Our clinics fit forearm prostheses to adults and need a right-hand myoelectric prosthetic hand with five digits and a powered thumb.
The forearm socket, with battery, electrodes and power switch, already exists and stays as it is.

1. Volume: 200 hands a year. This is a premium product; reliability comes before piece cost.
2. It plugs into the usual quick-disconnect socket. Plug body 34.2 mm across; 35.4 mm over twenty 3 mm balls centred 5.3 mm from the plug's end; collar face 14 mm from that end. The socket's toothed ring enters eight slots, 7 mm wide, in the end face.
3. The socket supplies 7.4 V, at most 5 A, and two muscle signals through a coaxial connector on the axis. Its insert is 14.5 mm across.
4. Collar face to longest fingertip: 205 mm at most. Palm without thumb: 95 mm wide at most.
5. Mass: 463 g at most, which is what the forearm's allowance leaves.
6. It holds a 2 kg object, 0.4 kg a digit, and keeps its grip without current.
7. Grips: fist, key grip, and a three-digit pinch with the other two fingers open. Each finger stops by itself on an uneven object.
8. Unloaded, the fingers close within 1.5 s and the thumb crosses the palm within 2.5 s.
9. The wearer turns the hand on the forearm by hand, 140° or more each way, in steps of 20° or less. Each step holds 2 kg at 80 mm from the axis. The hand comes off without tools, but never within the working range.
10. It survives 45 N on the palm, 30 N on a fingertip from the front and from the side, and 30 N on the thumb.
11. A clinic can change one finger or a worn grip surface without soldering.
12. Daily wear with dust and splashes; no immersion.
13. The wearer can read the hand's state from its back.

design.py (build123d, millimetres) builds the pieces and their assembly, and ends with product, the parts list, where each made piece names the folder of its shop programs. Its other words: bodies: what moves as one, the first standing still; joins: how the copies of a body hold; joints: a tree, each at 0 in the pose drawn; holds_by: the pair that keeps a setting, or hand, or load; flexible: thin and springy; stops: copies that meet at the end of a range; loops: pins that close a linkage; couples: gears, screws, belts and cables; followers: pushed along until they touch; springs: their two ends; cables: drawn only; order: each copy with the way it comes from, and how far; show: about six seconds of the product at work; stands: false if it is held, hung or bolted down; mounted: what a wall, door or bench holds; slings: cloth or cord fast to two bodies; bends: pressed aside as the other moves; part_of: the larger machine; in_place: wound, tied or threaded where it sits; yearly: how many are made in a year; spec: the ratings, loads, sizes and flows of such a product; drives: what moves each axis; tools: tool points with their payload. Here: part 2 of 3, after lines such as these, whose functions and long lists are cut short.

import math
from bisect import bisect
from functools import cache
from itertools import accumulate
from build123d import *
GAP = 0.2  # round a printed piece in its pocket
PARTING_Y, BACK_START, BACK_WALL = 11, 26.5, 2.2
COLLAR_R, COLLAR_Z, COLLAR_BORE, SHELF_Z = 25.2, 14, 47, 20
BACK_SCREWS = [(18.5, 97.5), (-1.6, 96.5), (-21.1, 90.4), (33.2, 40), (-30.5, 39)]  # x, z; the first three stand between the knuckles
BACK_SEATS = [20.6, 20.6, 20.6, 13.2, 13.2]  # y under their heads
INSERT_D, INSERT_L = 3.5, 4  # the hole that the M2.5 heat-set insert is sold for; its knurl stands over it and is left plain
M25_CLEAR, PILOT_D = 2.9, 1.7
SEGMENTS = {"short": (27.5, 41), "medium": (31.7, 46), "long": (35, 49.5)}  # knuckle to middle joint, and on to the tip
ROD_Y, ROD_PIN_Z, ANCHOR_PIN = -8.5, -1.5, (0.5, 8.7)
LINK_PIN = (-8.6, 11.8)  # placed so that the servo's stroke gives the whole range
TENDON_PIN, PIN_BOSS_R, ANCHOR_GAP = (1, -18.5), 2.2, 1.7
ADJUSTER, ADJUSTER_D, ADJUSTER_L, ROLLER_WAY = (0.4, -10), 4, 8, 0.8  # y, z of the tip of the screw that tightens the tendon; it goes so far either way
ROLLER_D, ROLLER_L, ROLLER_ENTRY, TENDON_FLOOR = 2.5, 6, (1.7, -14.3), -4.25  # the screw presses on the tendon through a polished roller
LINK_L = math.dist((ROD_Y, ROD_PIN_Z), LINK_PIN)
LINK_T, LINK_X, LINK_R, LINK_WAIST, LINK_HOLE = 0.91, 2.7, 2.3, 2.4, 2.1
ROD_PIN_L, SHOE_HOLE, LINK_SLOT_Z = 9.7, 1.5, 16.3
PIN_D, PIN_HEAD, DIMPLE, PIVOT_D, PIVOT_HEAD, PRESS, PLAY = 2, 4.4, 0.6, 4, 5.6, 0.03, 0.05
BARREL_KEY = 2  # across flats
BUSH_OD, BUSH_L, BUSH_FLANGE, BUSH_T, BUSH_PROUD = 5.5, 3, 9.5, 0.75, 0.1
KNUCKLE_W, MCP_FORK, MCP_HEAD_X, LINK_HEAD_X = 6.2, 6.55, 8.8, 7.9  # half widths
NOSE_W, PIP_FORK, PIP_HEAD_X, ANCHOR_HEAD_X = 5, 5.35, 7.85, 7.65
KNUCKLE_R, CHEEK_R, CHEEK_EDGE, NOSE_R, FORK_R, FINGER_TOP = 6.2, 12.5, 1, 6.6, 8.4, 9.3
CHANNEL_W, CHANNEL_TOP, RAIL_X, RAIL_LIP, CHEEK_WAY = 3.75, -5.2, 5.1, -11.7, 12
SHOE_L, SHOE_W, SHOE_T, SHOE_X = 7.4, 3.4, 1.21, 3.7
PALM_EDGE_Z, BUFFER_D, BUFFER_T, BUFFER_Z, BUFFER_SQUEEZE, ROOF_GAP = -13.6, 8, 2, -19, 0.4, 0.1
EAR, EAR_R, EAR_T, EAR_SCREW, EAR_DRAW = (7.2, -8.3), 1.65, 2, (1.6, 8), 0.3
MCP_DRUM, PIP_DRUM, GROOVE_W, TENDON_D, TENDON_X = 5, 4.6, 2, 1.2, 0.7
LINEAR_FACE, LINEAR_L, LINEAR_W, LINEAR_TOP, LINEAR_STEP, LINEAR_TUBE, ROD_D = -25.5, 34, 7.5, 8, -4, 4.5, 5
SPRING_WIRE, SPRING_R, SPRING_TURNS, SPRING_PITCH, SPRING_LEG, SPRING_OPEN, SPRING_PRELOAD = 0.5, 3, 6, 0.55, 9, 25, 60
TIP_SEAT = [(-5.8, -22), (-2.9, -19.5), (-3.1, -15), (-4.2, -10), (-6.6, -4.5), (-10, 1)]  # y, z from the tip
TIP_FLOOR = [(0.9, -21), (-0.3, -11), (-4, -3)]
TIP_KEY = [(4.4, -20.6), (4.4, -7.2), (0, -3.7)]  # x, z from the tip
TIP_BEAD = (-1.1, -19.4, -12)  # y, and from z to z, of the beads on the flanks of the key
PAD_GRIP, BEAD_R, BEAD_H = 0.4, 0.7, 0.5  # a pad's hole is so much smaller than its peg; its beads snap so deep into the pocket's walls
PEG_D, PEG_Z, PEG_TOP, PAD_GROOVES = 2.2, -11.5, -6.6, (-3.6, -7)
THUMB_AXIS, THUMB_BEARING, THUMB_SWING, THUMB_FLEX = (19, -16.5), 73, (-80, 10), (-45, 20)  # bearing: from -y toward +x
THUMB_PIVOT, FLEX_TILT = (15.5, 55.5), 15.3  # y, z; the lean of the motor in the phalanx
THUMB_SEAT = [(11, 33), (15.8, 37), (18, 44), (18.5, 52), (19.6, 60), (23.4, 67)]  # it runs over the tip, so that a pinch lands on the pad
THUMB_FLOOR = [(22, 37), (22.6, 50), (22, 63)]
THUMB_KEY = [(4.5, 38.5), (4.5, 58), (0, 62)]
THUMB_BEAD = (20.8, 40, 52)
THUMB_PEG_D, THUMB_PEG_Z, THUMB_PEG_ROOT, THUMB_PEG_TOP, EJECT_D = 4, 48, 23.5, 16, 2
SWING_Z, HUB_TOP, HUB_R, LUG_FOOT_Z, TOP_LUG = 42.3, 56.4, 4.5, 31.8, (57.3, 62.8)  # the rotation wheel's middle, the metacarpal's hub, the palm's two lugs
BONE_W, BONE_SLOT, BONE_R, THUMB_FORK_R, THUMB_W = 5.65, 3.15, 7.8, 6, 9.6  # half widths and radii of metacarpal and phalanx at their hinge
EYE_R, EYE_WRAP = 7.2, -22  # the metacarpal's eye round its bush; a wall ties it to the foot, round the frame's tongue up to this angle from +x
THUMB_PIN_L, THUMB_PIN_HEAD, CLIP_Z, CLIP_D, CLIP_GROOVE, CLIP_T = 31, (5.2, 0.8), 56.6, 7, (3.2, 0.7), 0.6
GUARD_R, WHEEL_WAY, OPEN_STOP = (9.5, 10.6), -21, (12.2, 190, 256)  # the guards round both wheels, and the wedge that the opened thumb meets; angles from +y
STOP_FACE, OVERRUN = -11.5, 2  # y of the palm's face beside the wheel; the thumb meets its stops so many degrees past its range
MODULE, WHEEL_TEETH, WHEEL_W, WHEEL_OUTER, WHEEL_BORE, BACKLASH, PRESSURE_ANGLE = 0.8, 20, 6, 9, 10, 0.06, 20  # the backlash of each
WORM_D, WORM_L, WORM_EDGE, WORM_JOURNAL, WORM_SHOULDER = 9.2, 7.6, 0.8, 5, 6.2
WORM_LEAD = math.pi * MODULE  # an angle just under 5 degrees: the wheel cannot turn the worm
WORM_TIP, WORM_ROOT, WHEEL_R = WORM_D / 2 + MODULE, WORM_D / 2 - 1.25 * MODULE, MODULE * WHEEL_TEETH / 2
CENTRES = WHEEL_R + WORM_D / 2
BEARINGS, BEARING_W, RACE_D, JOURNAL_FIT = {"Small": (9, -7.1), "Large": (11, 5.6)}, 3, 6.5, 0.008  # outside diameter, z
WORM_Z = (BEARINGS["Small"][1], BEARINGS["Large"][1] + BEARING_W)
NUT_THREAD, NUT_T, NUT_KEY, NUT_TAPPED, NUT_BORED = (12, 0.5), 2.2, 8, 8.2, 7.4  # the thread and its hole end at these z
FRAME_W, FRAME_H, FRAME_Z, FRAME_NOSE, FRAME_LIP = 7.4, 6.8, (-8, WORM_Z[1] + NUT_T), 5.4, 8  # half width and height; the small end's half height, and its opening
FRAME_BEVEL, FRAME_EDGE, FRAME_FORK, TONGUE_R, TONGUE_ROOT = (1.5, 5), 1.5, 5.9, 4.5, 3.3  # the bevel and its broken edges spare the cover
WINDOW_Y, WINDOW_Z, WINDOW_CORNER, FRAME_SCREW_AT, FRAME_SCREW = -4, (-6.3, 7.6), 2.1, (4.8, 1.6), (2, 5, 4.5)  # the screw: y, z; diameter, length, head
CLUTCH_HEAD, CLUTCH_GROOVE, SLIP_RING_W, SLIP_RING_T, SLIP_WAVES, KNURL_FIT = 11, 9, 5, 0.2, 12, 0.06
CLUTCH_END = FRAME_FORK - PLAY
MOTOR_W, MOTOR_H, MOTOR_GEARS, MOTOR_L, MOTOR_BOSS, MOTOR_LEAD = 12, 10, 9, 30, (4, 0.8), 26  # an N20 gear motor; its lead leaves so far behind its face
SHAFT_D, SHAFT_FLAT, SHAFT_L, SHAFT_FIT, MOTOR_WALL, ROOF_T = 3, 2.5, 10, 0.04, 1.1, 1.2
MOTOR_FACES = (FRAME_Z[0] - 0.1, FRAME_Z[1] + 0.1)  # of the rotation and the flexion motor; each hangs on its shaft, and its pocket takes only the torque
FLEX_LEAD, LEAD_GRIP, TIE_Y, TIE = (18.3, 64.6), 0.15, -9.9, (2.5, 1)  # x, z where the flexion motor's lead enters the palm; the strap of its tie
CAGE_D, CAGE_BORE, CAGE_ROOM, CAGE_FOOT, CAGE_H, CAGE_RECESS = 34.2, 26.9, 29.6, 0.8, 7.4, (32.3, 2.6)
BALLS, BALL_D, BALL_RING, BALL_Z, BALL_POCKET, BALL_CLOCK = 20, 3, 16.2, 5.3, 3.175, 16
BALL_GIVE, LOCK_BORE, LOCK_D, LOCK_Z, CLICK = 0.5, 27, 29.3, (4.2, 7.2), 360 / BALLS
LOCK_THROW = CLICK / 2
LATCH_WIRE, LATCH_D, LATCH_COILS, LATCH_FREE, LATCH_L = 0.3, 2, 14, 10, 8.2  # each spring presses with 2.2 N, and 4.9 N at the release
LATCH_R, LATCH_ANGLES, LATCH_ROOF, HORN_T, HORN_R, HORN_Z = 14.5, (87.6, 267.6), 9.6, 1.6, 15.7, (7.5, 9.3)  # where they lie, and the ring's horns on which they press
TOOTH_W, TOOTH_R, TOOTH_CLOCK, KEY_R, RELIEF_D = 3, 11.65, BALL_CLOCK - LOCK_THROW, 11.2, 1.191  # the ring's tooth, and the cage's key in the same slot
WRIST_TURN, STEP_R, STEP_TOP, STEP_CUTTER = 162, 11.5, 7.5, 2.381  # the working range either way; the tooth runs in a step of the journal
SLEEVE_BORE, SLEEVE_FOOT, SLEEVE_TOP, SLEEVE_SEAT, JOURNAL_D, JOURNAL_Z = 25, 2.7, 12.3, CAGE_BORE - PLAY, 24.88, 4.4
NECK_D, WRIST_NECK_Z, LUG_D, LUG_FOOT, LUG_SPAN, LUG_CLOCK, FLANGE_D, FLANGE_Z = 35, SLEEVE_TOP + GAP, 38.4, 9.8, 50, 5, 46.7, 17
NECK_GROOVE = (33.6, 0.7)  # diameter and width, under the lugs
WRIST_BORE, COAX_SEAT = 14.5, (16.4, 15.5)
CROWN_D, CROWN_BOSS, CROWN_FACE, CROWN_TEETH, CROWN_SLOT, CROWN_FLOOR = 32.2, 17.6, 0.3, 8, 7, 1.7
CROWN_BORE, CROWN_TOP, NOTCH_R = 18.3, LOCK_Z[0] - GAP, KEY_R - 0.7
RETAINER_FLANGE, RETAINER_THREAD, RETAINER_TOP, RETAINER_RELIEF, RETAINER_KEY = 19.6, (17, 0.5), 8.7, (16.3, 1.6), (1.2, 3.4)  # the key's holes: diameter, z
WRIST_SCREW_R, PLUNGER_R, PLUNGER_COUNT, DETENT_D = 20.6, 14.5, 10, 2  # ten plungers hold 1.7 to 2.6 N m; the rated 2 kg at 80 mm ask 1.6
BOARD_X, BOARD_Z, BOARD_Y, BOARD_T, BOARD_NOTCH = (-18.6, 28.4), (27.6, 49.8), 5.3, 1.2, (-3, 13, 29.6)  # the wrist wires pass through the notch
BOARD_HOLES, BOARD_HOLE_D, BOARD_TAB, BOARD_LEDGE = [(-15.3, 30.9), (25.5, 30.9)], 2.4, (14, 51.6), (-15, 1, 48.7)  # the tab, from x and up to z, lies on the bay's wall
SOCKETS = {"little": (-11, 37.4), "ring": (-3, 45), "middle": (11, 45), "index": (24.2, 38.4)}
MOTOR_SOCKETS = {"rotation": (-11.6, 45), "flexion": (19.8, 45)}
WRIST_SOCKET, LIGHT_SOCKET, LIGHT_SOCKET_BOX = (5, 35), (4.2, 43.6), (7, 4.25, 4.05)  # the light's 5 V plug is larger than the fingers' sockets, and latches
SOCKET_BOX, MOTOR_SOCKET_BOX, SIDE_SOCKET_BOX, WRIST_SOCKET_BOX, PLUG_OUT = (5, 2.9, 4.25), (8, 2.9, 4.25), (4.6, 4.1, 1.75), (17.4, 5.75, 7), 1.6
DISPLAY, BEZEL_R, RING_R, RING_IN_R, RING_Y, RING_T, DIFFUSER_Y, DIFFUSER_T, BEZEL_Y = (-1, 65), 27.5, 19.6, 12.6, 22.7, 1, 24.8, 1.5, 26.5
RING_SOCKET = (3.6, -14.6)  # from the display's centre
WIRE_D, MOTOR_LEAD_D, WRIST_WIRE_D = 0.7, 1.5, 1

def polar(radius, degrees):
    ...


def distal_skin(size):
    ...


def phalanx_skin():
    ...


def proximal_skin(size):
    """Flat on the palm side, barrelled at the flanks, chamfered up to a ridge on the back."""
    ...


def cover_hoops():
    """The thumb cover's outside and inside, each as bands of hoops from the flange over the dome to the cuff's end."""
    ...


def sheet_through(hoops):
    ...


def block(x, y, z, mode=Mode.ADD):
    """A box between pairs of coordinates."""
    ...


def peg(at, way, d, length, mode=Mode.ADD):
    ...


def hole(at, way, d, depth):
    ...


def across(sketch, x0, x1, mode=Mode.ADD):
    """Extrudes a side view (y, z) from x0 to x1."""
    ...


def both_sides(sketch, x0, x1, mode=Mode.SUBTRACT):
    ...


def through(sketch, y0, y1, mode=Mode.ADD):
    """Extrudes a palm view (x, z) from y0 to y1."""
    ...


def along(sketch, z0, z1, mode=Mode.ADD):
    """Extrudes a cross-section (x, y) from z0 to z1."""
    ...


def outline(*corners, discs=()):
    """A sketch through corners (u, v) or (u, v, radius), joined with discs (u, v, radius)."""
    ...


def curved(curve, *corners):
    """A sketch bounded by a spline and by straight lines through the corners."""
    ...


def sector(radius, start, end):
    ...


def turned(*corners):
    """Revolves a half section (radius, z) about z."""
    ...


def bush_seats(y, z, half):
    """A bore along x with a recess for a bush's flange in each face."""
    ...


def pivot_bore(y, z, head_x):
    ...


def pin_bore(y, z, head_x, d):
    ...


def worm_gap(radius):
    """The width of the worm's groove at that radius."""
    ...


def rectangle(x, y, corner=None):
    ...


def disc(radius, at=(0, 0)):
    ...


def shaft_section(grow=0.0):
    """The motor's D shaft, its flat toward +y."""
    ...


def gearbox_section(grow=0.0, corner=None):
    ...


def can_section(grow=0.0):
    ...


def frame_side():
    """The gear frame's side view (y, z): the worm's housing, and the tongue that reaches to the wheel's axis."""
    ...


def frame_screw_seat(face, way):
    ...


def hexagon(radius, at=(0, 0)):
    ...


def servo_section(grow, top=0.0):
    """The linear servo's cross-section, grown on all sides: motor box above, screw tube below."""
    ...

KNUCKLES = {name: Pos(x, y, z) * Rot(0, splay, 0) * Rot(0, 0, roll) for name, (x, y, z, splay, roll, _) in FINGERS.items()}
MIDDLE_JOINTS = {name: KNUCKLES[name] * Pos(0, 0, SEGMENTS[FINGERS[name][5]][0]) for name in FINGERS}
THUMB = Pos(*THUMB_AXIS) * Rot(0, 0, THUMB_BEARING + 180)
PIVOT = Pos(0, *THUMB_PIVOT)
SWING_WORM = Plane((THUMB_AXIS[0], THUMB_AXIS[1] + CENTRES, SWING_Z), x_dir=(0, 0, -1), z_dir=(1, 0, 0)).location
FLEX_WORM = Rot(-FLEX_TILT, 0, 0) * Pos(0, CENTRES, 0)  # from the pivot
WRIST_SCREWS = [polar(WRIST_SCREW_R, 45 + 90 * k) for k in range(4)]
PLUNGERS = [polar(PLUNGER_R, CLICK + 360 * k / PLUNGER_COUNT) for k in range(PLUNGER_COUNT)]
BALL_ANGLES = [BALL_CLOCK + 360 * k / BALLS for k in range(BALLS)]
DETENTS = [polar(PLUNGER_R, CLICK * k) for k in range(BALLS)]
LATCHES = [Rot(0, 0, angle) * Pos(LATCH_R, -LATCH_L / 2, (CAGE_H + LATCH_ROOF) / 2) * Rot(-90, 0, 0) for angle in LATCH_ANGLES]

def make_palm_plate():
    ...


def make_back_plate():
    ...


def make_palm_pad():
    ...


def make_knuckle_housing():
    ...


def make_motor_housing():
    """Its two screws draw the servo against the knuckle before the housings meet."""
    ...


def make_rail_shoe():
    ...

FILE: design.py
def make_rod_pin():
    """The crosshead is built on the bench: this pin slips through the rod's eye, the links slip on, and the shoes are pressed up to its shoulders."""
    r, neck, end = (PIN_D - PRESS) / 2, (SHOE_HOLE + PRESS) / 2, ROD_PIN_L / 2
    halves = [[(0, s * end), (neck - 0.1, s * end), (neck, s * (end - 0.15)), (neck, s * SHOE_X), (r, s * SHOE_X)] for s in (1, -1)]
    with BuildPart() as pin:
        turned(*halves[0], *halves[1][::-1])
    return pin.part


def make_proximal(size):
    length = SEGMENTS[size][0]
    roof, reach = KNUCKLE_R + 0.4, CHEEK_R + 0.4
    root = outline((-14, 6), (-14, 1), (-13, 0), (-13, -8.8, 8.7), (8.8, -8.8, 8.7), (8.8, 0), (12, 0), (12, 6))
    fork = (outline(discs=[(0, 0, reach)]) & outline((-20, -20), (roof, -20), (roof, 20), (-20, 20))) + outline((-20, -20), (20, -20), (20, 0), (0, 0), (0, 9), (-20, 9))
    nose = outline((-14, 5), (12, 5), (12, length), (0, length), (0, length - 4), (-14, length - 4), discs=[(0, length, NOSE_R)])
    relief = outline((-15, length - FORK_R - 0.5), (0, length - FORK_R - 0.5), (0, length), (15, length), (15, 60), (-15, 60), discs=[(0, length, FORK_R + 0.5)])
    with BuildPart() as segment:
        add(proximal_skin(size))
        across(root + nose, -12, 12, Mode.INTERSECT)
        both_sides(relief, NOSE_W, 12)
        across(fork, -MCP_FORK, MCP_FORK, Mode.SUBTRACT)
        both_sides(outline((-15, 8), (-15, CHEEK_WAY), (-5.5, CHEEK_WAY), (-3, CHEEK_R), (-3, 8)), LINK_X + 0.5, MCP_FORK)  # the cheeks pass here
        both_sides(outline((-15, 8), (-15, LINK_SLOT_Z), (-9, LINK_SLOT_Z), (-3, LINK_PIN[1] + LINK_R + 0.4), (-3, 8)), LINK_X - 0.1, LINK_X + LINK_T + GAP)  # link slots
        across(outline(discs=[(*LINK_PIN, PIN_BOSS_R)]), 0.1 - LINK_X, LINK_X - 0.1)
        # Tendon channel and drum, and the spring's pocket
        way = outline((2.9, 4), (6.3, 4), (-2.3, length - 5), (-7.6, length - 2), (-7.4, length - 4.5), (-6.2, length - 7))
        pocket = outline((-SPRING_R - 0.4, length + 8), (5.8, length + 8), (5.8, length - 1.5), (SPRING_R + SPRING_WIRE / 2, length - 2), (SPRING_R + SPRING_WIRE / 2, length - SPRING_LEG - 1),
                         (1.4, length - SPRING_LEG - 1), (1.4, length), (-SPRING_R - 0.4, length), discs=[(0, length, SPRING_R + 0.6)])
        over_drum = outline((0, length), (0, length + 8), (-9, length + 8), (-9, length - 3.6), (-3, length - 5.5))
        across((way + over_drum) - outline(discs=[(0, length, PIP_DRUM)]) + pocket, -GROOVE_W, GROOVE_W, Mode.SUBTRACT)
        bush_seats(0, length, NOSE_W)
        pivot_bore(0, 0, MCP_HEAD_X)
        pin_bore(*LINK_PIN, LINK_HEAD_X, PIN_D - PRESS)
    return segment.part


def seat_room(seat, floor, key, bead, dz=0.0):
    """What a pad takes from its digit: all on the palm side of the seat, and the pocket with its pointed end and two grooves."""
    seat, floor = [(y, z + dz) for y, z in seat], [(y, z + dz) for y, z in floor]
    with BuildPart() as pocket:
        through(outline(*((x, z + dz) for x, z in key), *((-x, z + dz) for x, z in key[1::-1])), -18, 25)
        across(curved(floor, (-20, floor[-1][1]), (-20, floor[0][1])), -12, 12, Mode.INTERSECT)
    with BuildPart() as room:
        across(curved(seat, (-20, seat[-1][1]), (-20, seat[0][1])), -12, 12)
        add(pocket.part)
        for s in (1, -1):
            peg((s * (key[0][0] + BEAD_H - BEAD_R), bead[0], bead[1] + dz), (0, 0, 1), 2 * BEAD_R, bead[2] - bead[1])
    return room.part


def round_peg(z, y_root, y_top, d, mode):
    with BuildPart() as post:
        turned((0, 0), (d / 2, 0), (d / 2, y_root - y_top, min(d / 2 - 0.1, 1)), (0, y_root - y_top))
    add(Pos(0, y_root, z) * Rot(90, 0, 0) * post.part, mode=mode)


def make_distal(size):
    length, mouth = SEGMENTS[size][1], 10
    leg = Vector(*polar(1, 90 - SPRING_OPEN))
    heel = Vector(leg.Y, -leg.X) * (SPRING_R + SPRING_WIRE / 2)
    with BuildPart() as fork:
        through(outline((-PIP_FORK, -11), (PIP_FORK, -11), (PIP_FORK, mouth, 2), (-PIP_FORK, mouth, 2)), -14, 14)
        across(outline((-15, -12), (15, -12), (15, 0), (2.8, 0), (2.8, mouth + 0.5, 2.5), (-15, mouth + 0.5), discs=[(0, 0, NOSE_R + 0.4)]), -8, 8, Mode.INTERSECT)
    with BuildPart() as segment:
        add(distal_skin(size))
        across(outline((-15, 0), (15, 0), (15, 60), (-15, 60), discs=[(0, 0, FORK_R)]), -12, 12, Mode.INTERSECT)
        add(fork.part, mode=Mode.SUBTRACT)
        ribs = outline((-1.8, 5), (4, 5), (4, 11), (-1.8, 11)) - outline(discs=[(0, 0, NOSE_R + 0.4)])
        across(ribs, -PIP_FORK - 0.5, PIP_FORK + 0.5)  # they carry the anchor pin close to the tendon
        across(outline((-2.8, 4), (3.1, 4), (3.1, 11.6, 2), (-2.8, 11.6, 2)), -ANCHOR_GAP, ANCHOR_GAP, Mode.SUBTRACT)
        tip = heel + leg * (SPRING_LEG + 0.6)  # the spring's leg bears on this slope
        across(outline((heel.X, heel.Y), (tip.X, tip.Y), (0, 10.5), (0, 0)), -GROOVE_W, GROOVE_W, Mode.SUBTRACT)
        add(seat_room(TIP_SEAT, TIP_FLOOR, TIP_KEY, TIP_BEAD, length), mode=Mode.SUBTRACT)
        round_peg(length + PEG_Z, 1, PEG_TOP, PEG_D, Mode.ADD)
        pivot_bore(0, 0, PIP_HEAD_X)
        pin_bore(*ANCHOR_PIN, ANCHOR_HEAD_X, PIN_D)
    return segment.part


@cache
def make_finger_pad():
    skin = Pos(0, 0, -SEGMENTS["medium"][1]) * distal_skin("medium")
    with BuildPart() as pad:
        add(skin)
        add(seat_room(TIP_SEAT, TIP_FLOOR, TIP_KEY, TIP_BEAD), mode=Mode.INTERSECT)
        round_peg(PEG_Z, 1, PEG_TOP - 0.2, PEG_D - PAD_GRIP, Mode.SUBTRACT)
        for z in PAD_GROOVES:
            add(Solid.make_box(8.4, 7, 0.6, Plane((-4.2, -14.5, z))) - Pos(0, 0.4, 0) * skin, mode=Mode.SUBTRACT)
    return pad.part


def make_drag_link():
    with BuildPart() as link:
        with BuildSketch():
            with BuildLine():
                rise = math.sqrt(0.75) * LINK_R
                for s in (1, -1):
                    ThreePointArc((LINK_R / 2, s * rise), (LINK_L / 2, s * LINK_WAIST / 2), (LINK_L - LINK_R / 2, s * rise))
                ThreePointArc((LINK_R / 2, rise), (-LINK_R, 0), (LINK_R / 2, -rise))
                ThreePointArc((LINK_L - LINK_R / 2, rise), (LINK_L + LINK_R, 0), (LINK_L - LINK_R / 2, -rise))
            make_face()
            with Locations((0, 0), (LINK_L, 0)):
                Circle(LINK_HOLE / 2, mode=Mode.SUBTRACT)
        extrude(amount=LINK_T)
    return link.part


def barrel_length(head_x):
    return 2 * head_x - (PIVOT_HEAD - PIVOT_D) / 2 - 0.3


def make_pivot_barrel(head_x):
    """Head face on z = 0, shank toward -z; a countersunk M2.5 screw tightens on the other end, and leaves the fork free."""
    length, r = barrel_length(head_x), (PIVOT_D - PLAY) / 2
    with BuildPart() as barrel:
        turned((0, 0), (PIVOT_HEAD / 2 - 0.2, 0), (PIVOT_HEAD / 2 - 0.2, -0.2), (r, r - PIVOT_HEAD / 2), (r, 0.2 - length), (r - 0.2, -length), (0, -length))
        hole((0, 0, -length), (0, 0, 1), 2.5, 6.5)
        hole((0, 0, 0), (0, 0, -1), 2.05, length)
        add(Solid.make_cone(1.75, 1.25, 0.5, Plane((0, 0, -length))), mode=Mode.SUBTRACT)
        socket_key(0, BARREL_KEY, BARREL_KEY)
    return barrel.part


def make_headed_pin(head_x, dimple=0.0):
    """The link pin passes the links' eyes, so it is smooth, and tight in its hole. The anchor pin has a knurl under its head, which is left plain here"""
    length, r = 2 * head_x - 0.2, (PIN_D + PRESS) / 2
    with BuildPart() as pin:
        turned((0, 0), (PIN_HEAD / 2 - 0.2, 0), (PIN_HEAD / 2 - 0.2, -0.2), (r, r - PIN_HEAD / 2), (r, 0.3 - length), (r - 0.2, -length), (0, -length))
        if dimple:
            add(Solid.make_cone(dimple, 0, dimple, Plane((0, 0, 0), z_dir=(0, 0, -1))), mode=Mode.SUBTRACT)
    return pin.part


def spring_tips():
    """Ends of the spring's legs about the middle joint: in the proximal and in the distal segment."""
    half = SPRING_PITCH * (SPRING_TURNS - SPRING_OPEN / 360) / 2
    return Vector(-half, SPRING_R, -SPRING_LEG), Vector(half, *polar(SPRING_R, -SPRING_OPEN)) + Vector(0, *polar(SPRING_LEG, 90 - SPRING_OPEN))


def make_return_spring():
    start, end = spring_tips()
    with BuildPart() as spring:
        coil = Edge.make_helix(SPRING_PITCH, end.X - start.X, SPRING_R).moved(Plane((start.X, 0, 0), x_dir=(0, 1, 0), z_dir=(1, 0, 0)).location)
        sweep(Face(Wire.make_circle(SPRING_WIRE / 2, Plane(coil @ 0, z_dir=coil % 0))), coil, is_frenet=True)
        for tip, root in ((start, coil @ 0), (end, coil @ 1)):
            peg(tip, root - tip, SPRING_WIRE - 0.02, SPRING_LEG + 0.3)
    return spring.part


# ---------------------------------------------------------------- thumb
def make_metacarpal():  # under the cover
    """Each wheel's hub is pressed into it; the tongues of the two gear frames take it between them."""
    (py, pz), (inside, outside), top = THUMB_PIVOT, GUARD_R, HUB_TOP - BUSH_T
    foot, web = (SWING_Z + BONE_SLOT, SWING_Z + BONE_W), CLUTCH_HEAD / 2 + GAP
    skirt = disc(outside) & sector(20, -40, 140)  # at the two stops of the swing its ends lie on the palm and on the gear frame
    for face, turn in zip((STOP_FACE - THUMB_AXIS[1], CENTRES - FRAME_H), (THUMB_SWING[0] - OVERRUN, THUMB_SWING[1] + OVERRUN)):
        skirt -= Rot(0, 0, -THUMB_BEARING - 180 - turn) * rectangle((-20, 20), (face, 20))
    opened, closed = (Rot(0, 0, turn - FLEX_TILT) * Pos(CENTRES, 0) for turn in (THUMB_FLEX[0] - OVERRUN, THUMB_FLEX[1] + OVERRUN))
    hood = sector(outside, 55, OPEN_STOP[1]) - closed * rectangle((-FRAME_H, FRAME_H), (0, 20))  # it keeps cover and lead off the wheel, and stops the closed thumb
    wedge = sector(*OPEN_STOP) - opened * rectangle((-FRAME_NOSE, FRAME_H), (FRAME_Z[0], 0))
    with BuildPart() as bone:
        across(outline((2, foot[0]), (outside, foot[0]), (py, pz), (py - inside, top), (2, top), discs=[(py, pz, BONE_R)]), -BONE_W, BONE_W)
        across(Pos(py, pz) * (hood + (wedge & rectangle((-20, 0), (foot[0] - pz, 0)))), -BONE_W, BONE_W)
        through(outline((-BONE_W, foot[0]), (BONE_W, foot[0]), (BONE_W, pz + outside - 2), (BONE_W - 2, pz + outside), (2 - BONE_W, pz + outside), (-BONE_W, pz + outside - 2)), 0, 30, Mode.INTERSECT)
        along(disc(EYE_R), foot[0], top)
        along(disc(BONE_R) + skirt, *foot)
        along(skirt - disc(inside), SWING_Z - WHEEL_W / 2, foot[0])
        along(disc(web) + rectangle((-10, 0), (0, web)) + sector(10, -180, EYE_WRAP), foot[1], SWING_Z + FRAME_W + 0.3, Mode.SUBTRACT)  # the upper tongue of the palm's frame
        across(Pos(py, pz) * Rot(0, 0, WHEEL_WAY) * (disc(inside) + rectangle((0, 20), (-inside, inside))), -BONE_SLOT, BONE_SLOT, Mode.SUBTRACT)
        hole((0, 0, foot[0]), (0, 0, 1), CLUTCH_HEAD, foot[1] - foot[0])
        hole((0, py, pz), (-1, 0, 0), CLUTCH_HEAD, BONE_W)
        hole((0, py, pz), (1, 0, 0), WHEEL_BORE, BONE_W)
        hole((0, 0, foot[1]), (0, 0, 1), BUSH_OD, HUB_TOP - foot[1])
    return bone.part

def make_thumb_phalanx():
    """Origin on the flexion axis. Motor and gear frame slide in as one from its root; two screws and the pivot hold the frame."""
    face, roof, fork = MOTOR_FACES[1], FRAME_H + GAP + ROOF_T, FRAME_W + PLAY
    gears, floor, end, slot = face + MOTOR_GEARS + GAP, -MOTOR_H / 2 - MOTOR_LEAD_D - 2 * GAP, face + MOTOR_LEAD + 1, MOTOR_LEAD_D / 2 + GAP
    with BuildPart() as root:
        across(outline((-CENTRES, -THUMB_FORK_R), (1.5, -5, 3), (roof, 0.4, 2), (roof, face + 2.5), (-3, face + 2.5), (-9, 7), (-CENTRES - 1.5, THUMB_FORK_R - 0.2), discs=[(-CENTRES, 0, THUMB_FORK_R)]), -THUMB_W, THUMB_W)
        along(outline((-THUMB_W, -25), (THUMB_W, -25), (THUMB_W, roof, 2.5), (-THUMB_W, roof, 2.5)), -20, 20, Mode.INTERSECT)
        along(gearbox_section(GAP + MOTOR_WALL, MOTOR_WALL), face, gears + MOTOR_WALL)
    with BuildPart() as room:
        block((-fork, fork), (-25, FRAME_H + GAP), (-20, face))
        along(gearbox_section(GAP), -20, gears)
        along(can_section(GAP), gears, face + MOTOR_L + GAP)
        across(outline((0, 0), (0, end), (floor, end), (floor, end - 7), (-12, end - 9), (-12, 0)), -slot, slot)  # the lead comes out under the cuff
        for s in (1, -1):
            for z in (gears - 1, gears + 2):  # ribs grip its jacket
                hole((s * (slot - GAP - LEAD_GRIP + 0.8), -MOTOR_H / 2 - GAP, z), (0, -1, 0), 1.6, 8)
        block((-fork, fork), (-25, -MOTOR_H / 2 - GAP - MOTOR_WALL), (0, face + 2))
    with BuildPart() as phalanx:
        add([phalanx_skin(), FLEX_WORM * root.part])
        add(FLEX_WORM * room.part, mode=Mode.SUBTRACT)
        add(seat_room(THUMB_SEAT, THUMB_FLOOR, THUMB_KEY, THUMB_BEAD), mode=Mode.SUBTRACT)
        round_peg(THUMB_PEG_Z, THUMB_PEG_ROOT, THUMB_PEG_TOP, THUMB_PEG_D, Mode.ADD)
        hole((0, 34, THUMB_PEG_Z), (0, -1, 0), EJECT_D, 25)  # a pin through here pushes the pad off
        hole((0, 34, THUMB_PEG_Z), (0, -1, 0), 3.8, 5.2)
        pivot_bore(0, 0, THUMB_W)
        for s in (1, -1):
            frame_screw_seat((FLEX_WORM * Pos(s * THUMB_W, *FRAME_SCREW_AT)).position, (-s, 0, 0))
    return phalanx.part


@cache
def make_thumb_pad():
    with BuildPart() as pad:
        add(phalanx_skin())
        add(seat_room(THUMB_SEAT, THUMB_FLOOR, THUMB_KEY, THUMB_BEAD), mode=Mode.INTERSECT)
        round_peg(THUMB_PEG_Z, THUMB_PEG_ROOT, THUMB_PEG_TOP - 0.2, THUMB_PEG_D - PAD_GRIP, Mode.SUBTRACT)
    return pad.part


def make_thumb_cover():
    """One thin wall: a flange in the palm, a dome over the gears, a ringed cuff on the thumb."""
    outside, inside = cover_hoops()
    rims = [[outside[0][0], inside[0][0]], [outside[-1][-1], inside[-1][-1]]]
    with BuildPart() as cover:
        add(Solid(Shell([face for hoops in outside + inside + rims for face in sheet_through(hoops)])).fix())
    return cover.part


def make_thumb_pin():
    """Its head bears on z = 0. A clip under the upper lug keeps it in, so that the thumb comes off as a module."""
    r, (head, high), (groove, wide), z = (PIVOT_D - PLAY) / 2, THUMB_PIN_HEAD, CLIP_GROOVE, CLIP_Z - PLAY - TOP_LUG[1]
    with BuildPart() as pin:
        turned((0, -THUMB_PIN_L), (r - 0.4, -THUMB_PIN_L), (r, 0.7 - THUMB_PIN_L), (r, z), (groove / 2, z), (groove / 2, z + wide), (r, z + wide), (r, 0),
               (head / 2, 0), (head / 2, high - 0.3), (head / 2 - 0.3, high), (0, high))
    return pin.part


def make_worm():
    """One start, right-handed; its groove faces +x in the middle. It slides on the motor's shaft, and its shoulders bear on the inner rings."""
    r, shoulder, end, (z0, z1) = (WORM_JOURNAL + JOURNAL_FIT) / 2, WORM_SHOULDER / 2, WORM_L / 2, WORM_Z
    halves = [[(0, z), (r - 0.3, z), (r, z - s * 0.3), (r, z - s * BEARING_W), (shoulder, z - s * BEARING_W), (shoulder, s * end), (WORM_TIP - WORM_EDGE, s * end), (WORM_TIP, s * (end - WORM_EDGE))]
              for s, z in ((1, z1), (-1, z0))]
    flank = [(radius, worm_gap(radius) / 2) for radius in (WORM_ROOT, WORM_TIP + 0.1)]
    with BuildPart() as groove:
        sweep(Plane.XZ * outline(*flank, *((x, -z) for x, z in flank[::-1])), Edge.make_helix(WORM_LEAD, WORM_LEAD, WORM_D / 2), is_frenet=True)
    with BuildPart() as worm:
        turned(*halves[0], *halves[1][::-1])
        for k in range(-2, 2):
            add(Pos(0, 0, k * WORM_LEAD) * groove.part, mode=Mode.SUBTRACT)
        along(shaft_section(SHAFT_FIT / 2), z0, z1, Mode.SUBTRACT)
    return worm.part


def make_gear_frame():
    (small, small_z), (large, _), (thread, pitch), top = *BEARINGS.values(), NUT_THREAD, FRAME_Z[1]
    with BuildPart() as frame:
        across(frame_side(), -FRAME_W, FRAME_W)
        # The window between the tongues steps down to the worm
        for y, z in ((-FRAME_H, (-20, 20)), (-FRAME_NOSE, (-20, WINDOW_Z[1])), (WINDOW_Y, WINDOW_Z)):
            through(rectangle((-FRAME_FORK, FRAME_FORK), z, WINDOW_CORNER), -20, y, Mode.SUBTRACT)
        for d, z in ((FRAME_LIP, FRAME_Z[0]), (small, small_z), (large, small_z + BEARING_W), (thread - pitch, NUT_BORED), (thread, NUT_TAPPED)):
            hole((0, 0, top), (0, 0, -1), d, top - z)
        for at, d in (((-CENTRES, 0), PIVOT_D), (FRAME_SCREW_AT, FRAME_SCREW[0])):
            hole((-FRAME_W, *at), (1, 0, 0), d, 2 * FRAME_W)
        bevel = Plane((0, FRAME_H - FRAME_BEVEL[0], FRAME_Z[0]), x_dir=(1, 0, 0), z_dir=(0, *FRAME_BEVEL))
        for s in (1, -1):
            extrude(bevel * outline((s * (FRAME_W - FRAME_EDGE), 0), (s * FRAME_W, 0), (s * FRAME_W, -FRAME_EDGE)), amount=12, both=True, mode=Mode.SUBTRACT)
    return frame.part


def make_ring_nut():
    """It bears on the large bearing's outer ring; run in until the worm has no end play, and held by thread lock."""
    r = NUT_THREAD[0] / 2
    with BuildPart() as nut:
        turned((0, 0), (r - 0.4, 0), (r, 0.4), (r, NUT_T), (0, NUT_T))
        socket_key(NUT_T, NUT_KEY, NUT_T)
    return nut.part


def make_clutch_hub():
    """It turns on the joint's pin. Its head is knurled, and left plain here"""
    bore, head, seat, groove, end, ring = PIVOT_D / 2, (CLUTCH_HEAD + KNURL_FIT) / 2, (WHEEL_BORE - PLAY) / 2, CLUTCH_GROOVE / 2, CLUTCH_END, (SLIP_RING_W + GAP) / 2
    with BuildPart() as hub:
        turned((bore, 0.3 - end), (bore + 0.3, -end), (head - 0.3, -end), (head, 0.3 - end), (head, -WHEEL_W / 2), (seat, -WHEEL_W / 2), (seat, -ring), (groove, -ring), (groove, ring), (seat, ring),
               (seat, end - 0.3), (seat - 0.3, end), (bore + 0.3, end), (bore, end - 0.3))
    return hub.part


# ---------------------------------------------------------------- wrist
def tooth(angle, grow=0.0):
    """The strip that the lock ring's tooth takes up when it stands at that angle."""
    return Rot(0, 0, angle) * rectangle((0, 20), (-TOOTH_W / 2 - grow, TOOTH_W / 2 + grow))


def on_flank(angle, side, radius, off=0.0):
    """The point at that radius on one flank of the tooth, or so far off it."""
    return polar(radius, angle + side * math.degrees(math.asin((TOOTH_W / 2 + off) / radius)))


TOOTH_ENDS = ((TOOTH_CLOCK - LOCK_THROW, -1), (TOOTH_CLOCK, 1))  # where the tooth stands, free and locked, and the flank that stops it there
STEP_ENDS = ((TOOTH_CLOCK - WRIST_TURN, -1), (TOOTH_CLOCK + WRIST_TURN + CLICK - LOCK_THROW, 1))
LATCH_SEAT = math.sqrt(STEP_CUTTER ** 2 - LATCH_D ** 2) / 2 - LATCH_L / 2  # the centre of the round end in which a spring sits
LATCH_WAYS = (((CAGE_BORE + STEP_CUTTER) / 2, -9, 25), (math.hypot(LATCH_R, LATCH_SEAT), math.degrees(math.atan2(LATCH_SEAT, LATCH_R)), 25))  # radius, from, to


def make_wrist_body():
    r, journal, (thread, pitch) = WRIST_BORE / 2, JOURNAL_D / 2, RETAINER_THREAD
    threaded, bored = RETAINER_TOP + 2 * pitch, RETAINER_TOP + 4 * pitch
    with BuildPart() as body:
        turned((r, bored), (thread / 2 - pitch / 2, bored), (thread / 2 - pitch / 2, threaded), (thread / 2, threaded), (thread / 2, JOURNAL_Z), (journal - 0.4, JOURNAL_Z), (journal, JOURNAL_Z + 0.4),
               (journal, WRIST_NECK_Z), (NECK_D / 2, WRIST_NECK_Z), (NECK_D / 2, FLANGE_Z), (FLANGE_D / 2, FLANGE_Z), (FLANGE_D / 2, SHELF_Z - 0.4), (FLANGE_D / 2 - 0.4, SHELF_Z),
               (COAX_SEAT[0] / 2, SHELF_Z), (COAX_SEAT[0] / 2, COAX_SEAT[1]), (r, COAX_SEAT[1]))
        # The step for the lock ring's tooth, with a relief in the corner at each end
        dog = outline(*(on_flank(*STEP_ENDS[0], radius) for radius in (10, 14)), *(on_flank(*STEP_ENDS[1], radius) for radius in (14, 10)))
        along(disc(journal + 0.5) - disc(STEP_R) - dog, JOURNAL_Z, STEP_TOP, Mode.SUBTRACT)
        for end in STEP_ENDS:
            along(disc(STEP_CUTTER / 2, on_flank(*end, STEP_R, -STEP_CUTTER / 2)), JOURNAL_Z, STEP_TOP, Mode.SUBTRACT)
        for x, y in WRIST_SCREWS:
            hole((x, y, SHELF_Z), (0, 0, -1), M25_CLEAR, SHELF_Z - FLANGE_Z)
        for x, y in PLUNGERS:
            hole((x, y, SHELF_Z), (0, 0, -1), 4, SHELF_Z - WRIST_NECK_Z)
    return body.part


def key_notch():
    """The corners of the notch in which the cage's key holds the crown."""
    free, locked = TOOTH_ENDS
    return [on_flank(*free, 15), on_flank(*free, NOTCH_R), on_flank(*locked, NOTCH_R), on_flank(*locked, 15)]


def make_wrist_crown():
    room, r, hub, seat = RETAINER_FLANGE / 2 + 0.1, CROWN_BORE / 2, JOURNAL_D / 2, CAGE_RECESS[1]
    a, b, c, d = key_notch()
    with BuildPart() as crown:
        turned((room, CROWN_FACE), (CROWN_D / 2, CROWN_FACE), (CROWN_D / 2, seat), (hub, seat), (hub, CROWN_TOP - 0.3), (hub - 0.3, CROWN_TOP), (r, CROWN_TOP), (r, seat), (room, seat))
        with BuildSketch():
            with PolarLocations(CROWN_D / 2 - 3, CROWN_TEETH):
                Rectangle(9, CROWN_SLOT)
        extrude(amount=CROWN_FLOOR, mode=Mode.SUBTRACT)
        along(outline(a, (*b, RELIEF_D / 2 + PLAY), (*c, RELIEF_D / 2 + PLAY), d), seat, CROWN_TOP, Mode.SUBTRACT)
    return crown.part


def make_wrist_retainer():
    """The boss in the crown's middle. It screws into the wrist body, turns with the hand, and its flange holds the hand in the cage."""
    r, flange, journal, top = WRIST_BORE / 2 + PLAY, RETAINER_FLANGE / 2, CROWN_BORE / 2 - PLAY, CAGE_RECESS[1] - PLAY
    thread, (neck, relief), (key, key_z) = RETAINER_THREAD[0] / 2, RETAINER_RELIEF, RETAINER_KEY
    with BuildPart() as retainer:
        turned((r, 0.4), (r + 0.4, 0), (CROWN_BOSS / 2, 0), (CROWN_BOSS / 2, CROWN_FLOOR), (flange, CROWN_FLOOR), (flange, top), (journal, top), (journal, JOURNAL_Z),
               (neck / 2, JOURNAL_Z), (neck / 2, JOURNAL_Z + relief), (thread, JOURNAL_Z + relief), (thread, RETAINER_TOP - 0.35), (thread - 0.35, RETAINER_TOP), (r, RETAINER_TOP))
        hole((-flange, 0, key_z), (1, 0, 0), key, 2 * flange)  # a hook key tightens it from inside
    return retainer.part


def make_ball_cage():
    r, recess, seat, room, step = CAGE_D / 2, CAGE_RECESS[0] / 2, CAGE_BORE / 2, CAGE_ROOM / 2, LOCK_Z[0]
    z, ball = BALL_Z + (BALL_POCKET - BALL_D) / 2, BALL_POCKET / 2
    with BuildPart() as pocket:  # it breaks out as a window narrower than its ball, and lets the ball run inward
        through(outline((BALL_RING - BALL_GIVE, z - ball), (BALL_RING, z - ball), (BALL_RING, CAGE_H + 1), (BALL_RING - BALL_GIVE, CAGE_H + 1)), -ball, ball)
        across(outline((-ball, z), (ball, z), (ball, CAGE_H + 1), (-ball, CAGE_H + 1), discs=[(0, z, ball)]), 10, 20, Mode.INTERSECT)
        for x in (BALL_RING - BALL_GIVE, BALL_RING):
            add(Pos(x, 0, z) * Solid.make_sphere(ball, angle2=0))
            peg((x, 0, z), (0, 0, 1), BALL_POCKET, CAGE_H + 1 - z)
    with BuildPart() as cage:
        turned((recess, CAGE_FOOT), (r - 0.3, CAGE_FOOT), (r, CAGE_FOOT + 0.3), (r, CAGE_H), (room, CAGE_H), (room, step), (seat, step), (seat, CAGE_RECESS[1]), (recess, CAGE_RECESS[1]))
        along((tooth(TOOTH_CLOCK, -PLAY) + tooth(TOOTH_CLOCK - LOCK_THROW, -PLAY)) & (disc(seat + 0.5) - disc(KEY_R)), CAGE_RECESS[1], step)  # the key of sleeve and crown
        for end in TOOTH_ENDS:
            along(disc(RELIEF_D / 2, on_flank(*end, seat, RELIEF_D / 2 - PLAY)), CAGE_RECESS[1], step, Mode.SUBTRACT)
        for angle in BALL_ANGLES:
            add(Rot(0, 0, angle) * pocket.part, mode=Mode.SUBTRACT)
    return cage.part


def make_lock_ring():
    """Drawn locked: a land stands behind each ball. Half a pitch on, the balls sink into its flutes."""
    with BuildPart() as ring:
        along(disc(LOCK_D / 2) - disc(LOCK_BORE / 2), *LOCK_Z)
        along(tooth(TOOTH_CLOCK) & (disc(LOCK_BORE / 2 + 0.2) - disc(TOOTH_R)), *LOCK_Z)
        for angle in LATCH_ANGLES:
            horn = Rot(0, 0, angle) * rectangle((0, 20), (LATCH_L / 2, LATCH_L / 2 + HORN_T)) - disc(LOCK_BORE / 2)
            along(horn & disc(LOCK_D / 2), LOCK_Z[1], HORN_Z[0])
            along(horn & disc(HORN_R), *HORN_Z)
        for side in (1, -1):
            along(disc(RELIEF_D / 2, on_flank(TOOTH_CLOCK, side, LOCK_BORE / 2, RELIEF_D / 2)), *LOCK_Z, Mode.SUBTRACT)
        for angle in BALL_ANGLES:
            along(disc(BALL_POCKET / 2, polar(BALL_RING - BALL_GIVE + PLAY, angle + LOCK_THROW)), LOCK_Z[0], HORN_Z[1], Mode.SUBTRACT)
    return ring.part


def make_latch_spring():
    return make_ring(LATCH_D, LATCH_D - 2 * LATCH_WIRE, 0, LATCH_L)


def make_wrist_sleeve():
    r, seat, z, neck, (groove, wide) = SLEEVE_BORE / 2, SLEEVE_SEAT / 2, SLEEVE_FOOT, NECK_D / 2, NECK_GROOVE
    with BuildSketch() as pocket:  # of a latch spring and its horn
        for radius, start, end in LATCH_WAYS:
            SlotArc(Edge.make_circle(radius, start_angle=0, end_angle=end - start).rotate(Axis.Z, start), STEP_CUTTER)
    with BuildPart() as sleeve:
        turned((r, z), (seat - 0.3, z), (seat, z + 0.3), (seat, CAGE_H), (CAGE_D / 2, CAGE_H), (CAGE_D / 2, LUG_FOOT - wide), (groove / 2, LUG_FOOT - wide), (groove / 2, LUG_FOOT),
               (neck, LUG_FOOT), (neck, SLEEVE_TOP), (r + 0.3, SLEEVE_TOP), (r, SLEEVE_TOP - 0.3))
        for k in range(2):
            lug = Plane.XZ * outline((neck - 1, LUG_FOOT), (LUG_D / 2, LUG_FOOT), (LUG_D / 2, SLEEVE_TOP), (neck - 1, SLEEVE_TOP))
            revolve(Rot(0, 0, LUG_CLOCK - LUG_SPAN / 2 + 180 * k) * lug, Axis.Z, LUG_SPAN)
        along(tooth(TOOTH_CLOCK) + tooth(TOOTH_CLOCK - LOCK_THROW), z, CAGE_H, Mode.SUBTRACT)  # its two walls stop the lock ring
        for angle in LATCH_ANGLES:
            along(Rot(0, 0, angle) * pocket.sketch, CAGE_H, LATCH_ROOF, Mode.SUBTRACT)
        for x, y in DETENTS:
            add(Solid.make_cone(DETENT_D / 2, 0, DETENT_D / 2, Plane((x, y, SLEEVE_TOP), z_dir=(0, 0, -1))), mode=Mode.SUBTRACT)
    return sleeve.part


# ---------------------------------------------------------------- boards: a board's x is the hand's x, its y the hand's -z
def make_control_board():
    with BuildPart() as board:
        (x0, x1), (z0, z1), (left, right, deep), (step, tab) = BOARD_X, BOARD_Z, BOARD_NOTCH, BOARD_TAB
        corners = [(x0, z0, 3), (left, z0), (left, deep, 1), (right, deep, 1), (right, z0), (x1, z0, 3), (x1, tab, 1), (step, tab, 0.6), (step, z1, 1), (x0, z1, 3)]
        extrude(outline(*((x, -z, *radius) for x, z, *radius in corners)), amount=BOARD_T)
        for x, z in BOARD_HOLES:
            hole((x, -z, 0), (0, 0, 1), BOARD_HOLE_D, BOARD_T)
    return board.part


def make_ring_board():
    with BuildPart() as board:
        extrude(hexagon(RING_R) - outline(*((*polar(RING_IN_R + 0.2, 60 * k), 1) for k in range(6))), amount=RING_T)
    return board.part


# ---------------------------------------------------------------- bought parts
def make_linear_case():
    with BuildPart() as case:
        along(servo_section(0), LINEAR_FACE - LINEAR_L, LINEAR_FACE)
        hole((0, ROD_Y, LINEAR_FACE), (0, 0, -1), ROD_D + 0.1, 27)
    return case.part


def make_linear_rod():
    with BuildPart() as rod:
        across(outline((ROD_Y - 2.8, ROD_PIN_Z - 2.2), (ROD_Y + 2.8, ROD_PIN_Z - 2.2), (ROD_Y + 2.8, ROD_PIN_Z + 2.4, 1), (ROD_Y - 2.8, ROD_PIN_Z + 2.4, 1)), 0.1 - LINK_X, LINK_X - 0.1)
        peg((0, ROD_Y, ROD_PIN_Z - 2), (0, 0, -1), ROD_D, 28)
        hole((-4, ROD_Y, ROD_PIN_Z), (1, 0, 0), PIN_D, 8)
    return rod.part


def make_thumb_motor():
    """Face on z = 0; behind the gearbox the can, and the encoder in a cap of the same section."""
    with BuildPart() as motor:
        along(gearbox_section(), -MOTOR_GEARS, 0)
        along(can_section(), -MOTOR_L, -MOTOR_GEARS)
        peg((0, 0, 0), (0, 0, 1), *MOTOR_BOSS)
        hole((0, 0, MOTOR_BOSS[1]), (0, 0, -1), SHAFT_D + 0.06, MOTOR_GEARS)
    return motor.part


def make_motor_shaft():
    with BuildPart() as shaft:
        along(disc(SHAFT_D / 2), 0.9 - MOTOR_GEARS, 1)
        along(shaft_section(), 1, SHAFT_L)
    return shaft.part


def wheel_gap(x):
    """The gap that the worm's thread asks of the wheel, in the plane x beside its middle; it opens along +x."""
    def flank(h, s):  # z of the thread's flank, h inside the wheel's pitch circle
        y = WORM_D / 2 + h
        return WORM_LEAD * math.atan2(x, y) / math.tau + s * (WORM_LEAD - worm_gap(math.hypot(x, y)) + 2 * BACKLASH) / 2

    def contact(h, s):  # where the flank's normal passes through the pitch point
        z = -h * 0.02 / (flank(h + 0.01, s) - flank(h - 0.01, s))
        return math.hypot(z, WHEEL_R - h), math.degrees(math.atan2(z, WHEEL_R - h) - (z - flank(h, s)) / WHEEL_R)

    tip, root = (math.sqrt(radius ** 2 - x ** 2) - WORM_D / 2 for radius in (WORM_TIP, WORM_TIP + MODULE / 4))
    sides = [[contact(-1.3 + (0.85 * tip + 1.3) * k / 4, s) for k in range(5)] for s in (1, -1)]
    left, right = ([(*polar(*point), x) for point in (*side, (WHEEL_R - root, side[-1][1]))] for side in sides)
    corners = [left[-2], left[-1], right[-1], right[-2]]
    return Wire([*(Edge.make_spline(side[:-1], parameters=list(range(5))) for side in (left, right)), *(Edge.make_line(a, b) for a, b in zip(corners, corners[1:])), Edge.make_line(left[0], right[0])])


def make_worm_wheel():
    """Its throat hugs the worm; a tooth points along +x."""
    bore, half = WHEEL_BORE / 2, WHEEL_W / 2
    gap = Solid.make_loft([wheel_gap((half + 0.1) * k / 3) for k in range(-3, 4)])
    with BuildPart() as wheel:
        section = outline((bore, 0.3 - half), (bore + 0.3, -half), (WHEEL_OUTER, -half), (WHEEL_OUTER, half), (bore + 0.3, half), (bore, half - 0.3))
        revolve(Plane.XZ * (section - disc(WORM_D / 2 - MODULE, (CENTRES, 0))), Axis.Z)
        with PolarLocations(0, WHEEL_TEETH, 180 / WHEEL_TEETH):
            add(gap, mode=Mode.SUBTRACT)
    return wheel.part


def make_slip_ring():
    """A split band with waves, drawn a little into the wheel and the hub on which it presses."""
    inner, outer, step = (CLUTCH_GROOVE - PRESS) / 2, (WHEEL_BORE + PRESS) / 2, 354 / SLIP_WAVES
    with BuildPart() as ring:
        along((disc(inner + SLIP_RING_T) - disc(inner)) & sector(outer, 3, 357), -SLIP_RING_W / 2, SLIP_RING_W / 2)
        for k in range(SLIP_WAVES):
            along(sector(outer, 3 + (k + 0.3) * step, 3 + (k + 0.7) * step) - disc(inner + SLIP_RING_T / 2), 0.6 - SLIP_RING_W / 2, SLIP_RING_W / 2 - 0.6)
    return ring.part


def make_clip():
    with BuildPart() as clip:
        along(disc(CLIP_D / 2) - disc(CLIP_GROOVE[0] / 2) - rectangle((-CLIP_D, 0), (-1.35, 1.35)) - Pos(-0.4, 0) * sector(CLIP_D, 145, 215), 0, CLIP_T)
    return clip.part


def make_lead_tie():
    """Drawn tight round the palm's upper lug and the lead on it."""
    (wide, thick), x, (z0, z1) = TIE, THUMB_AXIS[0], TOP_LUG
    inside = outline((x - HUB_R, z0), (x + HUB_R, z0), (x + HUB_R, z1), (FLEX_LEAD[0], z1 + MOTOR_LEAD_D + 0.05, MOTOR_LEAD_D / 2), (x - HUB_R, z1))
    with BuildSketch() as strap:
        add(inside)
        offset(amount=thick)
    with BuildPart() as tie:
        through(strap.sketch - inside, TIE_Y - wide / 2, TIE_Y + wide / 2)
        block((x - HUB_R - 3.6, x - HUB_R), (TIE_Y - 2.35, TIE_Y + 2.35), (z0 - thick, z0 - thick + 5))
    return tie.part


def make_bush():
    """The flange's outer face lies on z = 0."""
    with BuildPart() as bush:
        turned((PIVOT_D / 2 + 0.01, 0), (BUSH_FLANGE / 2, 0), (BUSH_FLANGE / 2, -BUSH_T), ((BUSH_OD + PRESS) / 2, -BUSH_T), ((BUSH_OD + PRESS) / 2, 0.4 - BUSH_L), (BUSH_OD / 2 - 0.25, -BUSH_L), (PIVOT_D / 2 + 0.01, -BUSH_L))
    return bush.part


def socket_key(z, flats, depth):
    along(hexagon(flats / math.sqrt(3)), z - depth, z, Mode.SUBTRACT)


def make_countersunk_screw(d, length, head, flats):
    with BuildPart() as screw:
        turned((0, 0), (head / 2, 0), (d / 2, (d - head) / 2), (d / 2, 0.25 - length), (d / 2 - 0.25, -length), (0, -length))
        socket_key(0, flats, 1.1)
    return screw.part


def make_screw(d, length, head, height, edge, flats=0.0):
    """Cap, button and pan heads; without flats it has a cross recess."""
    with BuildPart() as screw:
        turned((0, height), (head / 2, height, edge), (head / 2, 0), (d / 2, 0), (d / 2, 0.2 - length), (d / 2 - 0.2, -length), (0, -length))
        if flats:
            socket_key(height, flats, height / 2)
        else:
            for x, y in ((d / 2, 0.22), (0.22, d / 2)):
                block((-x, x), (-y, y), (height / 2, height), Mode.SUBTRACT)
    return screw.part


def make_ring(outer, inner, z0, z1):
    with BuildPart() as ring:
        turned((inner / 2, z0), (outer / 2, z0), (outer / 2, z1), (inner / 2, z1))
    return ring.part


def make_dowel(d, length):
    with BuildPart() as dowel:
        Cylinder(d / 2, length, align=(Align.CENTER, Align.CENTER, Align.MIN))
        chamfer(dowel.edges().filter_by(GeomType.CIRCLE), d / 10)
    return dowel.part


def make_adjuster():
    """Top face on z = 0."""
    r = ADJUSTER_D / 2
    with BuildPart() as screw:
        turned((0, 0), (r, 0), (r, 0.45 - ADJUSTER_L), (r - 0.45, -ADJUSTER_L), (0, -ADJUSTER_L))
        socket_key(0, 2, 3)
    return screw.part


def make_buffer():
    """Its sticky face lies on z = 0."""
    with BuildPart() as buffer:
        turned((0, 0), (BUFFER_D / 2, 0), (BUFFER_D / 2 - 0.65, -BUFFER_T), (0, -BUFFER_T))
    return buffer.part


def make_ball():
    with BuildPart() as ball:
        Sphere(BALL_D / 2)
    return ball.part


def make_plunger():
    """Nose end on z = 0, the ball toward -z."""
    with BuildPart() as plunger:
        peg((0, 0, 0), (0, 0, 1), 4, 9)
        with Locations((0, 0, 0.56)):
            Sphere(1.25)
        block((-2, 2), (-0.3, 0.3), (8.3, 9), Mode.SUBTRACT)
    return plunger.part


def make_coax_socket():
    with BuildPart() as socket:
        r, z = WRIST_BORE / 2 + PRESS, COAX_SEAT[1]  # the palm's shelf keeps its flange in the seat
        turned((3.2, 6.5), (r - 0.4, 6), (r, 6.4), (r, z), (COAX_SEAT[0] / 2 - 0.1, z), (COAX_SEAT[0] / 2 - 0.1, SHELF_Z), (0, SHELF_Z), (0, z - 0.5), (2.7, z - 0.5), (2.7, 7))
    return socket.part


def plug_size(box, side):
    return box[0] - 1, box[2 if side else 1] - 1, box[1 if side else 2] - 1.2


def make_socket(box, side):
    """A board socket on z = 0, open upward, or to +y if it is a side-entry one."""
    w, t, deep = plug_size(box, side)
    with BuildPart() as socket:
        Box(*box, align=(Align.CENTER, Align.CENTER, Align.MIN))
        with Locations(plug_place(box, side)):
            Box(w, t, deep, align=(Align.CENTER, Align.CENTER, Align.MAX), mode=Mode.SUBTRACT)
            with Locations((0, t / 2, 0)):  # key
                Box(1, 0.5, deep, align=(Align.CENTER, Align.CENTER, Align.MAX), mode=Mode.SUBTRACT)
    return socket.part


def plug_place(box, side):
    return Pos(0, box[1] / 2, box[2] / 2) * Rot(-90, 0, 0) if side else Pos(0, 0, box[2])


def make_plug(box, side):
    w, t, deep = plug_size(box, side)
    with BuildPart() as plug:
        block((-w / 2 - PRESS, w / 2 + PRESS), (-t / 2, t / 2), (-deep, 0))
        block((-0.45, 0.45), (0, t / 2 + 0.2), (-deep, 0))
        block((-w / 2 - 0.5, w / 2 + 0.5), (-t / 2 - 0.3, t / 2 + 0.3), (0, PLUG_OUT))
    return plug.part


# ---------------------------------------------------------------- assembly
def facing(at, way):
    return Plane(at, z_dir=way).location


def on_board(x, z, y=BOARD_Y + BOARD_T):
    return Pos(x, y, z) * Rot(-90, 0, 0)


def spot(place, *point):
    return [round(v, 3) for v in (place * Pos(*point)).position]


def heading(place, *way):
    return [round(v, 5) for v in (Location((0, 0, 0), place.orientation) * Pos(Vector(*way).normalized())).position]


HAND = Location()
SIDES = (1, -1)
LINKS = [Plane((x, ROD_Y, ROD_PIN_Z), x_dir=(0, LINK_PIN[0] - ROD_Y, LINK_PIN[1] - ROD_PIN_Z), z_dir=(1, 0, 0)).location for x in (LINK_X, -LINK_X - LINK_T)]
SHOES = [Plane((x, ROD_Y, ROD_PIN_Z), x_dir=(0, 0, 1), z_dir=(1, 0, 0)).location for x in (SHOE_X, -SHOE_X - SHOE_T)]
WORMS = [SWING_WORM, THUMB * PIVOT * FLEX_WORM]
MOTORS = [WORMS[0] * Pos(0, 0, MOTOR_FACES[0]), WORMS[1] * Pos(0, 0, MOTOR_FACES[1]) * Rot(0, 180, 0)]
FRAME_SCREWS = [worm * facing((s * THUMB_W, *FRAME_SCREW_AT), (s, 0, 0)) for worm, s in ((WORMS[0], 1), (WORMS[1], 1), (WORMS[1], -1))]
RING_BOARD = on_board(*DISPLAY, RING_Y)
RING_SEAT = RING_BOARD * Pos(RING_SOCKET[0], -RING_SOCKET[1]) * Rot(0, 180, 0)
LIGHT_SEAT = on_board(*LIGHT_SOCKET) * Rot(0, 0, 90)
WRIST_PLUG = on_board(*WRIST_SOCKET) * plug_place(WRIST_SOCKET_BOX, False)
RING_PLUG, LIGHT_PLUG = RING_SEAT * plug_place(SIDE_SOCKET_BOX, True), LIGHT_SEAT * plug_place(LIGHT_SOCKET_BOX, False)
PLUGS = {name: on_board(*at) * plug_place(SOCKET_BOX, False) for name, at in SOCKETS.items()}
MOTOR_PLUGS = {name: on_board(*at) * plug_place(MOTOR_SOCKET_BOX, False) for name, at in MOTOR_SOCKETS.items()}

if __name__ == "__main__":
    proximal, distal = ({size: make(size) for size in SEGMENTS} for make in (make_proximal, make_distal))

    knuckle, motor_housing, link, spring = make_knuckle_housing(), make_motor_housing(), make_drag_link(), make_return_spring()
    linear_case, linear_rod, shoe, adjuster, buffer = make_linear_case(), make_linear_rod(), make_rail_shoe(), make_adjuster(), make_buffer()
    motor, shaft, worm, wheel, frame = make_thumb_motor(), make_motor_shaft(), make_worm(), make_worm_wheel(), make_gear_frame()
    ring_nut, clutch_hub, slip_ring, frame_screw = make_ring_nut(), make_clutch_hub(), make_slip_ring(), make_countersunk_screw(*FRAME_SCREW, 1.3)
    (small_bearing, large_bearing), race = (make_ring(d, RACE_D + PLAY, 0, BEARING_W) for d, _ in BEARINGS.values()), make_ring(RACE_D, WORM_JOURNAL, 0, BEARING_W)
    long_barrel, short_barrel = make_pivot_barrel(MCP_HEAD_X), make_pivot_barrel(PIP_HEAD_X)
    link_pin, anchor_pin, bush = make_headed_pin(LINK_HEAD_X), make_headed_pin(ANCHOR_HEAD_X, DIMPLE), make_bush()
    rod_pin, dowel, roller, ear_screw = make_rod_pin(), make_dowel(PIN_D, 10), make_dowel(ROLLER_D, ROLLER_L), make_screw(*EAR_SCREW, 3, 1.3, 0.6)
    pivot_screw, insert, ball, plunger = make_countersunk_screw(2.5, 6, PIVOT_HEAD, 1.5), make_ring(INSERT_D, 2.5, -INSERT_L, 0), make_ball(), make_plunger()
    back_screw, side_screw, latch_spring = make_screw(2.5, 14, 4.5, 2.5, 0.25, 2), make_screw(2.5, 6, 4.5, 2.5, 0.25, 2), make_latch_spring()
    wrist_screw, tapping_screw = make_screw(2.5, 8, 4.7, 1.4, 1.15, 1.5), make_screw(2.2, 6.5, 4.2, 1.8, 1)
    (socket, motor_socket), (plug, motor_plug) = ([make(box, False) for box in (SOCKET_BOX, MOTOR_SOCKET_BOX)] for make in (make_socket, make_plug))
    knuckles, joints = KNUCKLES.values(), MIDDLE_JOINTS.values()
    assembly = Compound(children=[
        HAND * make_ball_cage(),  # Ball cage-1
        HAND * make_wrist_sleeve(),  # Wrist sleeve-1
        *[Pos(*polar(BALL_RING, a), BALL_Z) * ball for a in BALL_ANGLES],  # Lock ball
        HAND * make_lock_ring(),  # Lock ring-1
        *[place * latch_spring for place in LATCHES],  # Latch spring
        HAND * make_wrist_body(),  # Wrist body-1
        HAND * make_wrist_crown(),  # Wrist crown-1
        HAND * make_wrist_retainer(),  # Wrist retainer-1
        *[Pos(x, y, WRIST_NECK_Z) * plunger for x, y in PLUNGERS],  # Ball plunger
        HAND * make_coax_socket(),  # Coaxial socket-1
        *[facing((x, y, FLANGE_Z), (0, 0, -1)) * wrist_screw for x, y in WRIST_SCREWS],  # Wrist screw
        HAND * make_palm_plate(),  # Palm plate-1
        HAND * make_back_plate(),  # Back plate-1
        HAND * make_palm_pad(),  # Palm pad-1
        *[facing((x, y, SHELF_Z), (0, 0, -1)) * insert for x, y in WRIST_SCREWS],  # Insert
        *[on_board(x, z, PARTING_Y) * insert for x, z in BACK_SCREWS],  # Insert
        *[on_board(x, z, y) * back_screw for (x, z), y in zip(BACK_SCREWS[:3], BACK_SEATS[:3])],  # Back screw
        *[on_board(x, z, y) * side_screw for (x, z), y in zip(BACK_SCREWS[3:], BACK_SEATS[3:])],  # Side screw
        *[k * knuckle for k in knuckles],  # Knuckle housing
        *[k * motor_housing for k in knuckles],  # Motor housing
        *[k * linear_case for k in knuckles],  # Linear servo
